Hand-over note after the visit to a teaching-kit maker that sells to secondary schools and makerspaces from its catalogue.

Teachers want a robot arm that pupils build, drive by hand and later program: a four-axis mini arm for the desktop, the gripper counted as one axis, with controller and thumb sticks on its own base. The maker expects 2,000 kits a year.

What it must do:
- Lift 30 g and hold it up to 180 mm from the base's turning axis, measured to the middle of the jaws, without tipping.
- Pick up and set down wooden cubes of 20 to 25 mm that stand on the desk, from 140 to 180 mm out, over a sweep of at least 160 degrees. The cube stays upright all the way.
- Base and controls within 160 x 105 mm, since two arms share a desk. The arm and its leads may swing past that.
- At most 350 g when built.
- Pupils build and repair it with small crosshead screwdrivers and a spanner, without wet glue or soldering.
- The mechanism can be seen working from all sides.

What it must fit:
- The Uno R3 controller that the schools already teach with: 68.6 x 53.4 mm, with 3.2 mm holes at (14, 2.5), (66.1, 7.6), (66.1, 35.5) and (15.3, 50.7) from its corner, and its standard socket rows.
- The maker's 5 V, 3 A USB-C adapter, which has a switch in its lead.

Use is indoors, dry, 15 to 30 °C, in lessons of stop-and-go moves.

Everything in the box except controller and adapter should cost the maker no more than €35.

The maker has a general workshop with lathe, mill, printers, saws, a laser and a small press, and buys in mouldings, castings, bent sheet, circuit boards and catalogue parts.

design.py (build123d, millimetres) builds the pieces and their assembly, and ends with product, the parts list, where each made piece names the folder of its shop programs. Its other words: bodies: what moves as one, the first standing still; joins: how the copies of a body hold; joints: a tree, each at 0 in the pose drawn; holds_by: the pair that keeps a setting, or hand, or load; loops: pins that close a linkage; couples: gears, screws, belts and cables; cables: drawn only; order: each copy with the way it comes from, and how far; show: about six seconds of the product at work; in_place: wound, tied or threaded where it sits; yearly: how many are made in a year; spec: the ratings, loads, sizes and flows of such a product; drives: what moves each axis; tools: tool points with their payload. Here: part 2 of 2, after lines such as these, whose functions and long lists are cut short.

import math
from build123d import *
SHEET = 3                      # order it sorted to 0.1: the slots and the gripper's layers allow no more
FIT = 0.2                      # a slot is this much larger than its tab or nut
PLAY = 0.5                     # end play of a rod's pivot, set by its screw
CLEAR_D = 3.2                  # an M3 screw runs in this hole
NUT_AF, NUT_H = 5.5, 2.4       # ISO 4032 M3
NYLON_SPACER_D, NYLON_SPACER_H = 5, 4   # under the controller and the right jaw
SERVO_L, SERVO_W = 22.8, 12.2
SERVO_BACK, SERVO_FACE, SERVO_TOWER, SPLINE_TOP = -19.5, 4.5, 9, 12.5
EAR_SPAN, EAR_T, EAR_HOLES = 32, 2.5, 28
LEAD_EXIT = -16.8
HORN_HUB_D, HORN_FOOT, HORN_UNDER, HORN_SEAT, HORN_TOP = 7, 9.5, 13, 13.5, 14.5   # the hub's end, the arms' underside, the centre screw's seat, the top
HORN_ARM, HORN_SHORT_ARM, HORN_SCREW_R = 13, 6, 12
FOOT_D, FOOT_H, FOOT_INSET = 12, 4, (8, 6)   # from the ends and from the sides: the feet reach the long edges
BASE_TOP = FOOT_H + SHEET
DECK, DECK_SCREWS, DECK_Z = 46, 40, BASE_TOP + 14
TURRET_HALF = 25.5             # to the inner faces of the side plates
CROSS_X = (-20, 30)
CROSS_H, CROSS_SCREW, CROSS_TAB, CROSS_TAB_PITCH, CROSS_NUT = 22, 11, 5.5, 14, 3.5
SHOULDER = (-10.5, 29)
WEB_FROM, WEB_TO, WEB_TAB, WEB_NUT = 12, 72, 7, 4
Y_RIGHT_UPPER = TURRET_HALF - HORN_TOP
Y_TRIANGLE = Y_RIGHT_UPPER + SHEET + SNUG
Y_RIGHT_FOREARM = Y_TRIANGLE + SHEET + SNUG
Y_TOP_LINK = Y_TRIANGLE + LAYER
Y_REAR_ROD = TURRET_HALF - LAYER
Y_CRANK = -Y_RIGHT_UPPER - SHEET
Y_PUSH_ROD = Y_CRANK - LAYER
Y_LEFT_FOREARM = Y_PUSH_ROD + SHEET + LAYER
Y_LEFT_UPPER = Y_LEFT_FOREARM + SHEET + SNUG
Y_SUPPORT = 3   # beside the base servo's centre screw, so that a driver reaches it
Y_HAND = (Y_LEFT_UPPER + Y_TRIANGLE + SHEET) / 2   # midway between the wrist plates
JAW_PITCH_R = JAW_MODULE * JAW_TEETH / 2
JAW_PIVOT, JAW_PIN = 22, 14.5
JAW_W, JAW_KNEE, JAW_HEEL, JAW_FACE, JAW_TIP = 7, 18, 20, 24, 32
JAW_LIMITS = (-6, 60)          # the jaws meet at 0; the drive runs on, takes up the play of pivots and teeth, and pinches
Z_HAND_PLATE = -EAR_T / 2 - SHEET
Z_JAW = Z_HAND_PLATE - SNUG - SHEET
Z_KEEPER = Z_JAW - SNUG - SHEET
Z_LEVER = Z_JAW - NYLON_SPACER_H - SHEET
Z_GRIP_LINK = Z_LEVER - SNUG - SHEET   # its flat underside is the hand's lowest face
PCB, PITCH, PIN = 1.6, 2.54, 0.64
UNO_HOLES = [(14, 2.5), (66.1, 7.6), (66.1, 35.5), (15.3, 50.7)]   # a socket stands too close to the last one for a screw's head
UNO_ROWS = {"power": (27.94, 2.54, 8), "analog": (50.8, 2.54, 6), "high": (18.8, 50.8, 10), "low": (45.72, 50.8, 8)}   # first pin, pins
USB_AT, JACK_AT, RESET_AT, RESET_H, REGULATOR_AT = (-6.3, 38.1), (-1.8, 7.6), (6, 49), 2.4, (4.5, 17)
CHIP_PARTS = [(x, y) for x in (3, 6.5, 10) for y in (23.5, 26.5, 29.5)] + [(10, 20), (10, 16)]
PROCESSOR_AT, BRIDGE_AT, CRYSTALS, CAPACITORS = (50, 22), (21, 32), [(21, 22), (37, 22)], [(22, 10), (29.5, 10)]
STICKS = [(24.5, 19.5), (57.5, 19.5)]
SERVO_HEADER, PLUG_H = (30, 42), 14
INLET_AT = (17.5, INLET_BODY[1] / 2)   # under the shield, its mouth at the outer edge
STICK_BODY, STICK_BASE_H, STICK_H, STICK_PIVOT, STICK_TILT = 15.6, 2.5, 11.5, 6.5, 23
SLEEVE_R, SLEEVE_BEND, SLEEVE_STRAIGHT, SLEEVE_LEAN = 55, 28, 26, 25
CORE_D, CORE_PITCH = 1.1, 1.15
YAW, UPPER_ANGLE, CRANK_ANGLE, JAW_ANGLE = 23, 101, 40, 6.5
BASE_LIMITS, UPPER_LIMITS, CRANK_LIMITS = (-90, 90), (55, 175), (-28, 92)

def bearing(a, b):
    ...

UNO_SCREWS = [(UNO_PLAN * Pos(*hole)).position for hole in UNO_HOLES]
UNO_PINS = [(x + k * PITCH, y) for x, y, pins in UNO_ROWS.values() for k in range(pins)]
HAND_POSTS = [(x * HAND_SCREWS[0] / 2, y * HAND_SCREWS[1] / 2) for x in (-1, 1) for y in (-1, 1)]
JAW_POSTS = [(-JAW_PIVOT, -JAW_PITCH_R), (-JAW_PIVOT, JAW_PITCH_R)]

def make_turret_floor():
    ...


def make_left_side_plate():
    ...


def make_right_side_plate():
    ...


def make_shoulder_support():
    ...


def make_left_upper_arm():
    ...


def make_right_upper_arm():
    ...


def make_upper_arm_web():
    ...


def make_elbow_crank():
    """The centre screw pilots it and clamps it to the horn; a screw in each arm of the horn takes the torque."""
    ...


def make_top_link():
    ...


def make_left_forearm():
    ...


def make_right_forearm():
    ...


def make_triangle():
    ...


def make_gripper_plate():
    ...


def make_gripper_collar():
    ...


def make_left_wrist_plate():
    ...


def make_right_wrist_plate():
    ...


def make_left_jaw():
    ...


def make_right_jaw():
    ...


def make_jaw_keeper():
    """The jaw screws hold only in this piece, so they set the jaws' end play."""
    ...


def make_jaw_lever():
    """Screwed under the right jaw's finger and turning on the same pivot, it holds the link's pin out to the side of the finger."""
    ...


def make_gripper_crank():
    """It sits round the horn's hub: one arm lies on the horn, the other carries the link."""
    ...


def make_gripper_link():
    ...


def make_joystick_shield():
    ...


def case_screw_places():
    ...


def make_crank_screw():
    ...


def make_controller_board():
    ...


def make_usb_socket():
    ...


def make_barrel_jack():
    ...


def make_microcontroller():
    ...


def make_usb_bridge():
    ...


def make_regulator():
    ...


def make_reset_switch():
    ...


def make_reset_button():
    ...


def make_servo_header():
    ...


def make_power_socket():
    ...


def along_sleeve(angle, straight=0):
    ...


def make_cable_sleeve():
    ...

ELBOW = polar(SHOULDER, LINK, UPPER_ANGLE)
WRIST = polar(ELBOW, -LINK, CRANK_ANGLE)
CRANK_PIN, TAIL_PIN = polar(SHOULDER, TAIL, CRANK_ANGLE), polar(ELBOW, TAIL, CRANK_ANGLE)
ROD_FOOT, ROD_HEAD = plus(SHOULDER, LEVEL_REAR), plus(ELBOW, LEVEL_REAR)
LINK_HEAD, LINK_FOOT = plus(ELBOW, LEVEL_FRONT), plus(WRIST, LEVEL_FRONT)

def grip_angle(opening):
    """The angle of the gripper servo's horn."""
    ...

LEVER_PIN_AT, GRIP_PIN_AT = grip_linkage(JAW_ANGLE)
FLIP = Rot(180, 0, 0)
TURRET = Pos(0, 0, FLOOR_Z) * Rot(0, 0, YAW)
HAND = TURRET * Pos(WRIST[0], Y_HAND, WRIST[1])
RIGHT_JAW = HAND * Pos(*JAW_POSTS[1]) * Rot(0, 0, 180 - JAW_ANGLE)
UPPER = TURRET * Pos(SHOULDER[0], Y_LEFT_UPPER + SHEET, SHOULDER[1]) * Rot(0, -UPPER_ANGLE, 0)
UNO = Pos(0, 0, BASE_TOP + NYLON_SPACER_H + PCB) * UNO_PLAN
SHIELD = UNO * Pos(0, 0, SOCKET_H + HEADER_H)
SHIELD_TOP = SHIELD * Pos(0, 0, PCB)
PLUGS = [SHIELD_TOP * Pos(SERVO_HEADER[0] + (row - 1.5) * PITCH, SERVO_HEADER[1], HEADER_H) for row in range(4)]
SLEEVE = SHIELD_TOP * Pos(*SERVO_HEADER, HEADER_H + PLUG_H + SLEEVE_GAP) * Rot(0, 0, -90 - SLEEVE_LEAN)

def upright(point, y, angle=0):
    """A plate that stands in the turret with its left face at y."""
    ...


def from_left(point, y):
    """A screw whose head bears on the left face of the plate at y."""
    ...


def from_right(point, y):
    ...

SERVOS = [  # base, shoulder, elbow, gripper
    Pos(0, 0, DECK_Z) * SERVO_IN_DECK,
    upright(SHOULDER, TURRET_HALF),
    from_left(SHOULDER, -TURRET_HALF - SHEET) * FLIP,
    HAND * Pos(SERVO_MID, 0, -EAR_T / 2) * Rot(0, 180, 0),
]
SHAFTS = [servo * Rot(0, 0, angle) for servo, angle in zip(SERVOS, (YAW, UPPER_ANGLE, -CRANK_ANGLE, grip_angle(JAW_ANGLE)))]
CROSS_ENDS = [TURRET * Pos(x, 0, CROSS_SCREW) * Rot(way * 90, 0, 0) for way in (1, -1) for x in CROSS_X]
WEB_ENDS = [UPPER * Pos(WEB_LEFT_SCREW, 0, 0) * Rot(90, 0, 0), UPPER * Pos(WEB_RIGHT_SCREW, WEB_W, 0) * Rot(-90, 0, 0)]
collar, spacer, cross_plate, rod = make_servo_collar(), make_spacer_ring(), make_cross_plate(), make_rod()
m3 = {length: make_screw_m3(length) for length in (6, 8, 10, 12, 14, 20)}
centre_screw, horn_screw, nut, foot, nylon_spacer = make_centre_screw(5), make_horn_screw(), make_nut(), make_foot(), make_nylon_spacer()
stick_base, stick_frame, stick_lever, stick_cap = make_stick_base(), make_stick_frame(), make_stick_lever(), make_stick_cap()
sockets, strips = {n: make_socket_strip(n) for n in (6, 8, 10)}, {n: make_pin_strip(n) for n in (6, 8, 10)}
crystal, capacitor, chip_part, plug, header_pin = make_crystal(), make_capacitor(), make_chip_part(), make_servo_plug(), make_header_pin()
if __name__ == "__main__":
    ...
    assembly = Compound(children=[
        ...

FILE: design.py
        *[SHAFTS[0] * Pos(way * HORN_SCREW_R, 0, HORN_UNDER - SHEET) * FLIP * horn_screw for way in (-1, 1)],  # Horn screw
        *[shaft * Pos(way * HORN_SCREW_R, 0, HORN_TOP + SHEET) * horn_screw for shaft in SHAFTS[1:3] for way in (-1, 1)],  # Horn screw
        SHAFTS[3] * Pos(HORN_SCREW_R, 0, HORN_UNDER - SHEET) * FLIP * make_crank_screw(),  # Crank screw-1
        TURRET * make_turret_floor(),  # Turret floor-1
        upright((0, 0), -TURRET_HALF - SHEET) * make_left_side_plate(),  # Left side plate-1
        upright((0, 0), TURRET_HALF) * make_right_side_plate(),  # Right side plate-1
        *[TURRET * Pos(x - SHEET / 2, 0, 0) * Plane.YZ.location * cross_plate for x in CROSS_X],  # Cross plate
        upright((0, 0), Y_SUPPORT) * make_shoulder_support(),  # Shoulder support-1
        *[end * Pos(0, 0, TURRET_HALF + SHEET) * m3[12] for end in CROSS_ENDS],  # Frame screw
        *[end * Pos(0, 0, TURRET_HALF - CROSS_NUT - NUT_H) * nut for end in CROSS_ENDS],  # Nut
        upright(SHOULDER, Y_LEFT_UPPER, UPPER_ANGLE) * make_left_upper_arm(),  # Left upper arm-1
        upright(SHOULDER, Y_RIGHT_UPPER, UPPER_ANGLE) * make_right_upper_arm(),  # Right upper arm-1
        UPPER * Pos(0, 0, -SHEET / 2) * make_upper_arm_web(),  # Upper arm web-1
        *[end * Pos(0, 0, SHEET) * m3[12] for end in WEB_ENDS],  # Frame screw
        *[end * Pos(0, 0, -WEB_NUT - NUT_H) * Rot(0, 0, 90) * nut for end in WEB_ENDS],  # Nut
        from_right(SHOULDER, Y_SUPPORT) * m3[14],  # Shoulder screw-1
        from_left(SHOULDER, Y_SUPPORT) * nut,  # Nut-11
        upright(SHOULDER, Y_CRANK, CRANK_ANGLE) * make_elbow_crank(),  # Elbow crank-1
        upright(TAIL_PIN, Y_PUSH_ROD, UPPER_ANGLE + 180) * rod,  # Rod-1
        upright(ROD_FOOT, Y_REAR_ROD, UPPER_ANGLE) * rod,  # Rod-2
        upright(ELBOW, Y_LEFT_FOREARM, CRANK_ANGLE + 180) * make_left_forearm(),  # Left forearm-1
        upright(ELBOW, Y_RIGHT_FOREARM, CRANK_ANGLE + 180) * make_right_forearm(),  # Right forearm-1
        upright(ELBOW, Y_TRIANGLE) * make_triangle(),  # Triangle-1
        upright(LINK_HEAD, Y_TOP_LINK, CRANK_ANGLE + 180) * make_top_link(),  # Top link-1
        upright(TAIL_PIN, Y_LEFT_FOREARM - SHEET - PLAY / 2) * spacer,  # Spacer ring-1
        upright(ROD_HEAD, Y_TOP_LINK) * spacer,  # Spacer ring-2
        from_left(CRANK_PIN, Y_PUSH_ROD) * m3[8],  # Short pivot screw-1
        from_right(ROD_FOOT, TURRET_HALF) * m3[8],  # Short pivot screw-2
        from_left(ELBOW, Y_LEFT_FOREARM) * m3[8],  # Short pivot screw-3
        from_right(LINK_HEAD, Y_TOP_LINK) * m3[8],  # Short pivot screw-4
        from_right(LINK_FOOT, Y_TOP_LINK) * m3[8],  # Short pivot screw-5
        from_right(TAIL_PIN, Y_LEFT_FOREARM) * m3[12],  # Long pivot screw-1
        from_right(ELBOW, Y_RIGHT_FOREARM) * m3[12],  # Long pivot screw-2
        from_right(ROD_HEAD, Y_REAR_ROD) * m3[12],  # Long pivot screw-3
        from_left(WRIST, Y_LEFT_FOREARM) * m3[6],  # Wrist screw-1
        from_right(WRIST, Y_RIGHT_FOREARM) * m3[6],  # Wrist screw-2
        HAND * Pos(*JAW_POSTS[0], Z_HAND_PLATE + SHEET) * m3[10],  # Jaw screw-1
        HAND * Pos(*JAW_POSTS[1], Z_HAND_PLATE + SHEET) * m3[14],  # Long jaw screw-1
        HAND * Pos(0, 0, Z_HAND_PLATE) * make_gripper_plate(),  # Gripper plate-1
        HAND * Pos(0, 0, EAR_T / 2) * make_gripper_collar(),  # Gripper collar-1
        *[HAND * Pos(x, y, EAR_T / 2 + SHEET) * m3[8] for x, y in HAND_POSTS],  # Gripper screw
        upright(WRIST, Y_LEFT_UPPER) * make_left_wrist_plate(),  # Left wrist plate-1
        upright(WRIST, Y_TRIANGLE) * make_right_wrist_plate(),  # Right wrist plate-1
        HAND * Pos(*JAW_POSTS[0], Z_JAW) * Rot(0, 0, 180 + JAW_ANGLE) * make_left_jaw(),  # Left jaw-1
        RIGHT_JAW * Pos(0, 0, Z_JAW) * make_right_jaw(),  # Right jaw-1
        RIGHT_JAW * Pos(0, 0, Z_LEVER) * make_jaw_lever(),  # Jaw lever-1
        RIGHT_JAW * Pos(JAW_PIN, 0, Z_LEVER + SHEET) * nylon_spacer,  # Lever spacer-1
        RIGHT_JAW * Pos(JAW_PIN, 0, Z_LEVER) * FLIP * m3[12],  # Lever screw-1
        HAND * Pos(*JAW_POSTS[0], Z_KEEPER) * Rot(0, 0, 90) * make_jaw_keeper(),  # Jaw keeper-1
        SHAFTS[3] * Pos(0, 0, HORN_UNDER - SHEET) * make_gripper_crank(),  # Gripper crank-1
        HAND * Pos(*GRIP_PIN_AT, Z_GRIP_LINK) * Rot(0, 0, bearing(GRIP_PIN_AT, LEVER_PIN_AT)) * make_gripper_link(),  # Gripper link-1
        HAND * Pos(*GRIP_PIN_AT, -EAR_T / 2 - HORN_UNDER + SHEET) * m3[6],  # Link screw-1
        HAND * Pos(*LEVER_PIN_AT, Z_LEVER + SHEET) * m3[6],  # Link screw-2
        *[Pos(place.X, place.Y, BASE_TOP) * nylon_spacer for place in UNO_SCREWS],  # Board spacer
        *[UNO * Pos(*hole) * m3[8] for hole in UNO_HOLES[:3]],  # Board screw
        Pos(UNO_SCREWS[3].X, UNO_SCREWS[3].Y, FOOT_H) * FLIP * m3[10],  # Long board screw-1
        UNO * make_controller_board(),  # Controller board-1
        UNO * Pos(*USB_AT) * make_usb_socket(),  # Controller USB socket-1
        UNO * Pos(*JACK_AT) * make_barrel_jack(),  # Controller jack-1
        UNO * Pos(*UNO_ROWS["analog"][:2]) * sockets[6],  # Controller socket 6-1
        *[UNO * Pos(*UNO_ROWS[row][:2]) * sockets[8] for row in ("power", "low")],  # Controller socket 8
        UNO * Pos(*UNO_ROWS["high"][:2]) * sockets[10],  # Controller socket 10-1
        UNO * Pos(*PROCESSOR_AT) * make_microcontroller(),  # Controller processor-1
        UNO * Pos(*BRIDGE_AT) * Rot(0, 0, 90) * make_usb_bridge(),  # Controller USB bridge-1
        UNO * Pos(*REGULATOR_AT) * Rot(0, 0, 90) * make_regulator(),  # Controller regulator-1
        *[UNO * Pos(*place) * crystal for place in CRYSTALS],  # Controller crystal
        *[UNO * Pos(*place) * capacitor for place in CAPACITORS],  # Controller capacitor
        *[UNO * Pos(*place) * chip_part for place in CHIP_PARTS],  # Controller chip part
        UNO * Pos(*RESET_AT) * make_reset_switch(),  # Controller reset switch-1
        UNO * Pos(*RESET_AT, RESET_H) * make_reset_button(),  # Controller reset button-1
        SHIELD * make_joystick_shield(),  # Joystick shield-1
        SHIELD * Pos(*UNO_ROWS["analog"][:2]) * FLIP * strips[6],  # Pin header 6-1
        *[SHIELD * Pos(*UNO_ROWS[row][:2]) * FLIP * strips[8] for row in ("power", "low")],  # Pin header 8
        SHIELD * Pos(*UNO_ROWS["high"][:2]) * FLIP * strips[10],  # Pin header 10-1
        *[SHIELD * Pos(*place) * FLIP * header_pin for place in UNO_PINS],  # Header pin
        SHIELD * Pos(*INLET_AT) * FLIP * make_power_socket(),  # Power socket-1
        SHIELD_TOP * Pos(*SERVO_HEADER) * make_servo_header(),  # Servo header-1
        *[SHIELD_TOP * Pos(*stick) * stick_base for stick in STICKS],  # Stick base
        *[SHIELD_TOP * Pos(*stick) * stick_frame for stick in STICKS],  # Stick frame
        *[SHIELD_TOP * Pos(*stick, STICK_PIVOT) * stick_lever for stick in STICKS],  # Stick lever
        *[SHIELD_TOP * Pos(*stick, STICK_PIVOT) * stick_cap for stick in STICKS],  # Stick cap
        *[place * plug for place in PLUGS],  # Servo plug
        SLEEVE * make_cable_sleeve(),  # Cable sleeve-1
    ])


# ================================================================ product
def copies(name, *numbers):
    return [f"{name}-{n}" for n in numbers]


def spot(place):
    return [round(v, 3) for v in place.position]


def way(place, direction):
    return [round(v, 5) for v in (place * Pos(*direction)).position - place.position]


def pivot(point, y):
    return spot(TURRET * Pos(point[0], y + SHEET / 2, point[1]))


UP, DOWN = [0, 0, 1], [0, 0, -1]
LEFT, RIGHT, FRONT, REAR = (way(TURRET, d) for d in ((0, -1, 0), (0, 1, 0), (-1, 0, 0), (1, 0, 0)))


def hinge(name, on, moves, at, axis=LEFT, **more):
    return {"name": name, "type": "hinge", "on": on, "moves": moves, "at": at, "axis": axis, **more}


def put(what, direction=None, travel=20):
    step = {"put": [what] if isinstance(what, str) else what}
    return {**step, "from": direction, "travel": travel} if direction else step


def servo_unit(n):
    return [f"Servo case-{n}", f"Servo output-{n}", *copies("Servo case screw", *range(4 * n - 3, 4 * n + 1))]


def lead(row, servo, body, route, half_turns=0):
    """The three cores of a flat servo lead: from its plug up through the sleeve, along the route, into the servo's port."""
    sideways = (row - 1.5) * CORE_PITCH
    stations = [("frame", PLUGS[row] * Pos(0, 0, PLUG_H - 1.5) * Rot(0, 0, -90), PITCH)]
    stations += [("frame", SLEEVE * along_sleeve(*place) * Rot(0, 0, SLEEVE_LEAN) * Pos(0, sideways), CORE_PITCH) for place in ((6,), (SLEEVE_BEND,), (SLEEVE_BEND, SLEEVE_STRAIGHT))]
    path = [(on, place.position, Vector(way(place, (0, 0, 1))), Vector(way(place, (1, 0, 0))), pitch) for on, place, pitch in stations]
    port = servo * Pos(0.7 - SERVO_W / 2, 0, LEAD_EXIT)
    points = [path[-1][1], *[(place * Pos(*point)).position for _, place, point in route], port.position]
    headings = [((b - a).normalized() + (c - b).normalized()).normalized() for a, b, c in zip(points, points[1:], points[2:])] + [Vector(way(port, (1, 0, 0)))]
    widths = [path[-1][3]]
    for heading in headings:
        widths.append((widths[-1] - heading * widths[-1].dot(heading)).normalized())
    twist = (widths[-1].get_signed_angle(Vector(way(port, (0, 1, 0))), headings[-1]) + 90) % 180 - 90 + 180 * half_turns
    for k, (on, point, heading, width) in enumerate(zip([r[0] for r in route] + [body], points[1:], headings, widths[1:]), 1):
        path.append((on, point, heading, width.rotate(Axis((0, 0, 0), heading), twist * min(2 * k / len(headings), 1)), CORE_PITCH))
    return [{"d": CORE_D, "finish": colour, "through": [[on, [round(v, 2) for v in point + width * pitch * pole], [round(v, 3) for v in heading]] for on, point, heading, width, pitch in path]}
            for pole, colour in ((1, "#6b3420 plastic"), (0, "#e0261c plastic"), (-1, "#ffa81e plastic"))]


def along(body, *points):
    """Points of a lead that go with a body: on the frame from the base axis, elsewhere in the turret's coordinates."""
    return [(body, Location() if body == "frame" else TURRET, point) for point in points]


ACRYLIC = ["Base plate", "Servo deck", "Servo collar", "Spacer ring", "Turret floor", "Left side plate", "Right side plate", "Cross plate", "Shoulder support",
           "Left upper arm", "Right upper arm", "Upper arm web", "Elbow crank", "Rod", "Top link", "Left forearm", "Right forearm", "Triangle", "Gripper plate",
           "Gripper collar", "Left wrist plate", "Right wrist plate", "Left jaw", "Right jaw", "Jaw keeper", "Gripper crank", "Gripper link", "Jaw lever"]
SERVO = "MG90S metal-gear micro servo with potentiometer, 4.8 to 6 V, 0.18 N m"
CONTROLLER = "Uno R3 controller module, ATmega328P, with USB-B power socket 5 V and DC jack"
STICK = "thumb joystick unit, two 10k potentiometers, push switch, centring spring"
CONTROLLER_PARTS = {  # finish, grams, copies
    "board": ("#123f8c plastic", 11.5, 1), "USB socket": ("nickel", 3.4, 1), "jack": ("black plastic", 1.6, 1), "socket 6": ("black plastic", 0.6, 1),
    "socket 8": ("black plastic", 0.8, 2), "socket 10": ("black plastic", 1, 1), "processor": ("black plastic", 0.2, 1), "USB bridge": ("black plastic", 0.2, 1),
    "regulator": ("black plastic", 0.2, 1), "crystal": ("nickel", 0.5, 2), "capacitor": ("aluminium", 0.4, 2), "chip part": ("tin", 0.01, len(CHIP_PARTS)),
    "reset switch": ("nickel", 0.2, 1), "reset button": ("#e0564a plastic", 0.02, 1)}
HEADER = "pin header, one row, 2.54 pitch"
ROW_NAMES = {"power": "8-1", "analog": "6-1", "high": "10-1", "low": "8-2"}
PIN_SOCKETS = [f"Controller socket {ROW_NAMES[row]}" for row, (_, _, pins) in UNO_ROWS.items() for _ in range(pins)]
HEADER_PINS = copies("Header pin", *range(1, len(UNO_PINS) + 1))
SERVO_RATING = {"rated": 0.09, "peak": 0.18, "speed": 600}  # stall torque and speed at 4.8 V; that half of the torque lasts is an estimate


def forming_screw(length, nut_runs=0):
    """A plain ISO 7045 M3 screw that forms its own thread in a pilot hole; a nut may run on it."""
    spans = [(0.5, 0, nut_runs), (-0.5, nut_runs, length)]  # one and the same thread, told apart by what it runs in
    return {"bought": f"M3x{length} pan head machine screw with cross recess", "material": "steel", "finish": "nickel",
            "threads": [{"male": True, "d": 3, "pitch": pitch, "from": [0, 0, -start], "to": [0, 0, -end]} for pitch, start, end in spans if end > start]}


product = {
    "name": "4-DOF acrylic mini robot arm",
    "yearly": 2000,
    "pieces": {
        **{name: {"folder": name.lower().replace(" ", "_"), "material": "acrylic", "finish": "#0a84f0 clear plastic"} for name in ACRYLIC},
        "Joystick shield": {"folder": "joystick_shield", "material": "FR4", "finish": "#1559a8 plastic"},
        "Foot": {"bought": f"self-adhesive rubber foot, die-cut, {FOOT_D} x {FOOT_H}", "material": "rubber", "finish": "black rubber"},
        **{name: {"bought": f"nylon spacer {CLEAR_D} x {NYLON_SPACER_D} x {NYLON_SPACER_H}", "material": "PA6", "finish": "black plastic"} for name in ("Board spacer", "Lever spacer")},
        "Nut": {"bought": "ISO4032 M3"},
        "Frame screw": {"bought": "ISO7045 M3x12"},
        "Centre screw": {"bought": "ISO7045 M2.5x5"},
        "Long centre screw": {"bought": "ISO7045 M2.5x8"},
        "Shoulder screw": {"bought": "ISO7045 M3x14"},
        "Horn screw": {"bought": "TAPPING 2x6"},
        "Crank screw": {"bought": "M2x5 pan head machine screw with cross recess", "material": "steel", "finish": "nickel",  # blunt, since it faces the desk
                        "threads": [{"male": True, "d": 2, "pitch": -0.4, "from": [0, 0, 0], "to": [0, 0, -5]}]},
        "Link screw": forming_screw(6),
        "Wrist screw": forming_screw(6),  # it ends inside the wrist plate, clear of the gripper's plate and collar
        "Short pivot screw": forming_screw(8),
        "Gripper screw": forming_screw(8),
        "Collar screw": forming_screw(10),
        "Jaw screw": forming_screw(10),
        "Board screw": forming_screw(8),  # it ends inside the base plate
        "Long board screw": forming_screw(10),
        "Long pivot screw": forming_screw(12),
        "Lever screw": forming_screw(12),
        "Long jaw screw": forming_screw(14),
        "Deck screw": forming_screw(20, nut_runs=15),
        "Servo case": {"bought": SERVO, "finish": "#26222a plastic", "grams": 11.9, "threads": [{"male": False, "d": 1.2, "pitch": 0.25, "from": [x, y, z + 16], "to": [x, y, z + 20.5]} for x, y, z in case_screw_places()]},
        "Servo output": {"bought": SERVO, "finish": "brass", "grams": 0.7, "threads": [{"male": False, "d": 2.5, "pitch": 0.45, "from": [0, 0, SPLINE_TOP], "to": [0, 0, SPLINE_TOP - 5]}]},
        "Servo case screw": {"bought": SERVO, "finish": "nickel", "grams": 0.2, "threads": [{"male": True, "d": 1.2, "pitch": 0.25, "from": [0, 0, -15], "to": [0, 0, -20]}]},
        **{f"{kind} horn": {"bought": f"{kind.lower()} horn for the MG90S, 20 teeth", "material": "PA6", "finish": "black plastic"} for kind in ("Single", "Double", "Cross")},
        **{f"Controller {part}": {"bought": CONTROLLER, "finish": finish, "grams": grams} for part, (finish, grams, _) in CONTROLLER_PARTS.items()},
        **{f"Pin header {n}": {"bought": HEADER, "finish": "black plastic", "grams": 0.03 * n} for n in (6, 8, 10)},
        "Header pin": {"bought": HEADER, "finish": "tin", "grams": 0.04},
        "Servo header": {"bought": "pin header 3 x 4, 2.54 pitch", "finish": "black plastic", "grams": 0.8},
        "Power socket": {"bought": "USB-C power socket, 6 pins, 5 V 3 A", "finish": "nickel", "grams": 0.6},
        "Stick base": {"bought": STICK, "finish": "black plastic", "grams": 2},
        "Stick frame": {"bought": STICK, "finish": "nickel", "grams": 2.5},
        "Stick lever": {"bought": STICK, "finish": "white plastic", "grams": 0.5},
        "Stick cap": {"bought": "thumb cap for the joystick unit", "material": "ABS", "finish": "#34363c plastic"},
        "Servo plug": {"bought": "servo lead plug, 3 poles, 2.54 pitch, 3 A", "finish": "black plastic", "grams": 0.4},
        "Cable sleeve": {"bought": "cable wrap sleeve, 6 mm bore", "material": "PVC", "finish": "#2e3036 plastic"},
    },
    "bodies": {
        "frame": ["Base plate-1"],
        "turret": ["Servo output-1", "Cross horn-1", "Centre screw-1", *copies("Horn screw", 1, 2), "Turret floor-1", "Left side plate-1", "Right side plate-1", *copies("Cross plate", 1, 2),
                   "Shoulder support-1", *copies("Frame screw", 1, 2, 3, 4), *copies("Nut", 5, 6, 7, 8), *copies("Servo case", 2, 3), *copies("Servo case screw", *range(5, 13)),
                   *copies("Servo collar", 2, 3), *copies("Collar screw", 3, 4, 5, 6), "Shoulder screw-1", "Nut-11"],
        "upper arm": ["Right upper arm-1", "Left upper arm-1", "Upper arm web-1", "Servo output-2", "Double horn-1", "Centre screw-2", *copies("Horn screw", 3, 4),
                      *copies("Frame screw", 5, 6), *copies("Nut", 9, 10), "Short pivot screw-3", "Long pivot screw-2"],
        "elbow crank": ["Elbow crank-1", "Servo output-3", "Double horn-2", "Long centre screw-1", *copies("Horn screw", 5, 6), "Short pivot screw-1"],
        "push rod": ["Rod-1", "Long pivot screw-1", "Spacer ring-1"],
        "rear rod": ["Rod-2", "Short pivot screw-2"],
        "left forearm": ["Left forearm-1"],
        "right forearm": ["Right forearm-1"],
        "triangle": ["Triangle-1", "Short pivot screw-4", "Long pivot screw-3", "Spacer ring-2"],
        "top link": ["Top link-1"],
        "hand": ["Gripper plate-1", "Gripper collar-1", "Left wrist plate-1", "Right wrist plate-1", "Servo case-4", *copies("Servo case screw", *range(13, 17)),
                 *copies("Gripper screw", 1, 2, 3, 4), *copies("Wrist screw", 1, 2), "Short pivot screw-5", "Jaw screw-1", "Long jaw screw-1", "Jaw keeper-1"],
        "gripper crank": ["Gripper crank-1", "Servo output-4", "Single horn-1", "Centre screw-3", "Crank screw-1"],
        "gripper link": ["Gripper link-1", *copies("Link screw", 1, 2)],
        "right jaw": ["Right jaw-1", "Jaw lever-1", "Lever spacer-1", "Lever screw-1"],
        "left jaw": ["Left jaw-1"],
        "left stick": ["Stick lever-1", "Stick cap-1"],
        "right stick": ["Stick lever-2", "Stick cap-2"],
    },
    "joins": [
        *[[foot, "Base plate-1", "glue"] for foot in copies("Foot", 1, 2, 3, 4)],  # self-adhesive
        *[[part, "Joystick shield-1", "solder"] for part in [*HEADER_PINS, "Servo header-1", "Power socket-1", *copies("Stick base", 1, 2), *copies("Stick frame", 1, 2)]],
        *[[pin, socket, "press"] for pin, socket in zip(HEADER_PINS, PIN_SOCKETS)],  # spring contacts that unplug by hand
        *[[plug, "Servo header-1", "press"] for plug in copies("Servo plug", 1, 2, 3, 4)],  # spring contacts that unplug by hand
        *[[f"Stick cap-{n}", f"Stick lever-{n}", "press"] for n in (1, 2)],
    ],
    "joints": [
        hinge("base", "frame", "turret", [0, 0, DECK_Z + SERVO_TOWER], UP, range=[a - YAW for a in BASE_LIMITS]),
        hinge("shoulder", "turret", "upper arm", pivot(SHOULDER, Y_RIGHT_UPPER), range=[a - UPPER_ANGLE for a in UPPER_LIMITS]),
        hinge("elbow", "turret", "elbow crank", pivot(SHOULDER, Y_CRANK), range=[a - CRANK_ANGLE for a in CRANK_LIMITS]),
        hinge("push rod pivot", "elbow crank", "push rod", pivot(CRANK_PIN, Y_PUSH_ROD)),
        hinge("left forearm pivot", "upper arm", "left forearm", pivot(ELBOW, Y_LEFT_FOREARM)),
        hinge("right forearm pivot", "upper arm", "right forearm", pivot(ELBOW, Y_RIGHT_FOREARM)),
        hinge("triangle pivot", "upper arm", "triangle", pivot(ELBOW, Y_TRIANGLE)),
        hinge("rear rod pivot", "turret", "rear rod", pivot(ROD_FOOT, TURRET_HALF)),
        hinge("top link pivot", "triangle", "top link", pivot(LINK_HEAD, Y_TOP_LINK)),
        hinge("wrist", "left forearm", "hand", pivot(WRIST, Y_LEFT_FOREARM)),
        hinge("gripper", "hand", "gripper crank", spot(SHAFTS[3] * Pos(0, 0, SERVO_TOWER)), DOWN, range=[round(grip_angle(a) - grip_angle(JAW_ANGLE), 2) for a in JAW_LIMITS]),
        hinge("gripper link pivot", "gripper crank", "gripper link", spot(HAND * Pos(*GRIP_PIN_AT, Z_LEVER + SHEET / 2)), DOWN),
        hinge("right jaw pivot", "hand", "right jaw", spot(HAND * Pos(*JAW_POSTS[1], Z_JAW + SHEET / 2)), DOWN),
        hinge("left jaw pivot", "hand", "left jaw", spot(HAND * Pos(*JAW_POSTS[0], Z_JAW + SHEET / 2)), DOWN),
        *[{"name": name, "type": "ball", "on": "frame", "moves": name, "at": spot(SHIELD_TOP * Pos(*stick, STICK_PIVOT)), "axis": UP,
           "range": {"tilt": [-STICK_TILT, STICK_TILT], "lean": [-STICK_TILT, STICK_TILT]}, "holds_by": "hand"}
          for name, stick in zip(("left stick", "right stick"), STICKS)],
    ],
    "loops": [
        {"between": ["push rod", "left forearm"], "at": pivot(TAIL_PIN, Y_LEFT_FOREARM), "axis": LEFT},
        {"between": ["rear rod", "triangle"], "at": pivot(ROD_HEAD, Y_REAR_ROD), "axis": LEFT},
        {"between": ["top link", "hand"], "at": pivot(LINK_FOOT, Y_TOP_LINK), "axis": LEFT},
        {"between": ["right forearm", "hand"], "at": pivot(WRIST, Y_RIGHT_FOREARM), "axis": LEFT},
        {"between": ["gripper link", "right jaw"], "at": spot(HAND * Pos(*LEVER_PIN_AT, Z_LEVER + SHEET / 2)), "axis": UP},
    ],
    "couples": [{"follows": "left jaw pivot", "drive": "right jaw pivot", "ratio": -1, "between": ["Left jaw-1", "Right jaw-1"]}],
    "drives": [{"joint": joint, "by": [f"Servo case-{n}", f"Servo output-{n}"], **SERVO_RATING} for n, joint in enumerate(("base", "shoulder", "elbow", "gripper"), 1)],
    # At the lasting torque each jaw presses with 2.2 N or more. The jaws pick what stands 10 or more above the desk.
    # With the full payload swung to the side, the centre of mass stays 6.9 inside the feet at the working reach of 200; it tips beyond about 230.
    "tools": [{"on": "Right jaw-1", "at": spot(RIGHT_JAW * Pos((JAW_FACE + JAW_TIP) / 2, JAW_PITCH_R, Z_JAW + SHEET / 2)), "payload_kg": 0.03}],
    # Supply: a 5 V 3 A USB-C adapter, whose inline switch is the stop
    # Servo rail, 5 V 3 A: socket, resettable fuse, clamp and 330 uF, servo header. Slow moves take about 0.6 A, and four stalled servos 2.4 A.
    # Logic rail, 4.7 V 0.1 A: from the servo rail through a diode to the controller's 5V pin. The controller's USB socket serves for programming and carries no servo current.
    # Each servo has its own driver and potentiometer, takes 0.6 A at stall, and is reached by one flat lead (brown ground, red 5 V, orange pulse):
    # elbow servo, plug 1, D11; gripper servo, plug 2, D10; shoulder servo, plug 3, D9; base servo, plug 4, D5.
    # The gripper's lead is 300 long and arches free: 40 more than the furthest reach takes.
    # The sticks are soldered to the shield: potentiometers on A0 to A3, push switches on D2 and D4.
    "cables": [
        *lead(0, SERVOS[2], "turret", along("frame", (36, 3, 99)) + along("turret", (23, -25, 72), (14, -39, 67), (9, -52, 51), (5, -60, 34), (-7, -63, 22), (-27, -63, 15), (-36, -53, 27), (-31, -46.5, 33), (-23, -45.5, 31))),
        *lead(1, SERVOS[3], "hand", along("frame", (36, 5, 113)) + along("upper arm", (15, -37, 116), (-7, -51, 145), (-20, -52, 152), (-40, -43, 145))
              + along("left forearm", (-53, -16, 112), (-63, -1, 86)) + along("hand", (-70, Y_HAND, 73)), half_turns=1),
        *lead(2, SERVOS[1], "turret", along("frame", (35, 17, 100)) + along("turret", (33, 16, 65), (28, 33, 50), (18, 39, 27), (11, 40, 7), (0, 40, -4), (-14, 40, -4), (-24, 42, 9), (-26, 44, 22))),
        *lead(3, SERVOS[0], "frame", along("frame", (38, 18, 104), (35, 30, 101), (33, 40, 84), (35, 45, 63), (37, 46, 43), (33, 40, 23), (31, 22, 14), (23, 5, 11), (13, 0, 6))),
    ],
    "order": [
        put("Base plate-1"),
        put(copies("Foot", 1, 2, 3, 4), DOWN),
        put(copies("Deck screw", 1, 2, 3, 4), DOWN, 25),
        put(copies("Nut", 1, 2, 3, 4), UP, 25),
        {"group": "deck", "steps": [put("Servo deck-1"), put(servo_unit(1), DOWN), put("Servo collar-1", DOWN, 25), put(copies("Collar screw", 1, 2), DOWN, 25)]},
        put("@deck", UP, 30),  # the four screws are turned up into the deck until flush, then their nuts lock them to the base plate
        {"group": "support", "steps": [put("Shoulder support-1"), put("Shoulder screw-1", RIGHT), put("Nut-11", LEFT)]},
        {"group": "upper arm", "steps": [put("Left upper arm-1"), put("Upper arm web-1", RIGHT), put("Nut-9", way(UPPER, (0, 0, 1))), put("Frame screw-5", LEFT)]},
        {"group": "crank", "steps": [put("Elbow crank-1"), put("Double horn-2", LEFT), put(copies("Horn screw", 5, 6), RIGHT), put("Rod-1", LEFT), put("Short pivot screw-1", LEFT)]},
        {"group": "left side", "steps": [
            put("Left side plate-1"), put(servo_unit(3), LEFT), put("Servo collar-3", LEFT, 25), put(copies("Collar screw", 5, 6), LEFT, 25), put("@crank", RIGHT), put("Long centre screw-1", RIGHT)]},
        {"group": "lever", "steps": [put("Right upper arm-1"), put("Double horn-1", RIGHT), put(copies("Horn screw", 3, 4), LEFT)]},
        {"group": "right side", "steps": [
            put("Right side plate-1"), put(servo_unit(2), RIGHT), put("Servo collar-2", RIGHT, 25), put(copies("Collar screw", 3, 4), RIGHT, 25),
            put("Rod-2", LEFT), put("Short pivot screw-2", RIGHT), put("@lever", LEFT), put("Centre screw-2", LEFT)]},
        {"group": "turret", "steps": [
            put("Turret floor-1"), put("Cross horn-1", UP), put(copies("Horn screw", 1, 2), DOWN), put("@support", UP), put("Cross plate-1", FRONT), put("Cross plate-2", REAR),
            put("@upper arm", LEFT), {"put": ["@left side"], "path": [way(TURRET, (0, -SHEET - FIT, 0)), [0, 0, 60]]},  # lowered beside the tabs, then pushed on
            put("Nut-5", FRONT), put("Nut-6", REAR), put(copies("Frame screw", 1, 2), LEFT),
            put("@right side", RIGHT, 30), put("Nut-7", FRONT), put("Nut-8", REAR), put(copies("Frame screw", 3, 4), RIGHT),
            put("Nut-10", way(UPPER, (0, 0, 1))), put("Frame screw-6", RIGHT)]},
        put("@turret", UP),
        put("Centre screw-1", UP, 130),
        put("Left forearm-1", UP, 40),
        put("Short pivot screw-3", LEFT),
        put("Spacer ring-1", UP),
        put("Long pivot screw-1", RIGHT, 15),
        put("Triangle-1", UP),
        put("Right forearm-1", RIGHT),
        put("Long pivot screw-2", RIGHT),
        put("Spacer ring-2", UP),
        put("Long pivot screw-3", RIGHT),
        {"group": "jaw drive", "steps": [
            put("Gripper crank-1"), put("Single horn-1", DOWN), put("Crank screw-1", UP), put("Gripper link-1", DOWN), put("Link screw-1", UP), put("Jaw lever-1", UP), put("Link screw-2", UP)]},
        {"group": "gripper", "steps": [
            put("Gripper collar-1"), put(servo_unit(4), DOWN, 25), put(copies("Gripper screw", 1, 2, 3, 4), UP, 25), put("Left wrist plate-1", LEFT), put("Right wrist plate-1", RIGHT),
            put("Gripper plate-1", DOWN),  # it lifts the four screws, which stand loose in the collar; then a 3 mm driver draws them tight
            put("Right jaw-1", DOWN), put("Left jaw-1", DOWN), put("Jaw keeper-1", DOWN), put(["Jaw screw-1", "Long jaw screw-1"], UP, 25),
            put("Lever spacer-1", DOWN), put("@jaw drive", DOWN), put("Centre screw-3", DOWN), put("Lever screw-1", DOWN)]},
        put("@gripper", FRONT, 40),
        put("Wrist screw-1", LEFT),
        put("Wrist screw-2", RIGHT),
        put("Top link-1", RIGHT),
        put(copies("Short pivot screw", 4, 5), RIGHT),
        put("Long board screw-1", DOWN),
        put(copies("Board spacer", 1, 2, 3, 4), UP),
        put([f"Controller {part}-{n + 1}" for part, (_, _, count) in CONTROLLER_PARTS.items() for n in range(count)], UP),
        put(copies("Board screw", 1, 2, 3), UP),
        {"group": "shield", "steps": [
            put("Joystick shield-1"), put("Power socket-1", DOWN), put([f"Pin header {name}" for name in ROW_NAMES.values()] + HEADER_PINS, DOWN), put("Servo header-1", UP),
            *[put([f"Stick {part}-{n}" for part in ("base", "frame", "lever")], UP) for n in (1, 2)], put(copies("Stick cap", 1, 2), UP)]},
        put("@shield", UP),
        *[put(plug, UP) for plug in copies("Servo plug", 1, 2, 3, 4)],
        {"put": ["Cable sleeve-1"], "in_place": "wound"},
    ],

    "show": [
        {"move": {"base": 45, "gripper": 55, "left stick.tilt": 15}, "seconds": 0.9},
        {"move": {"shoulder": 48, "elbow": 28, "left stick.tilt": 0, "right stick.lean": -15}, "seconds": 1},
        {"move": {"gripper": 3, "right stick.lean": 0, "right stick.tilt": 15}, "seconds": 0.5},
        {"move": {"shoulder": -5, "elbow": -35, "right stick.tilt": 0, "right stick.lean": 15}, "seconds": 1},
        {"move": {"base": -45, "right stick.lean": 0, "left stick.tilt": -15}, "seconds": 1.1},
        {"move": {"shoulder": 55, "elbow": 20, "left stick.tilt": 0, "right stick.lean": -15}, "seconds": 1},
        {"move": {"gripper": 65, "right stick.lean": 0, "right stick.tilt": -15}, "seconds": 0.5},
        {"move": {"base": 0, "shoulder": 0, "elbow": 0, "gripper": 0, "right stick.tilt": 0}, "seconds": 1.1},
    ],
    "spec": {"grams": 283, "volts": 5, "watts": 15},
}
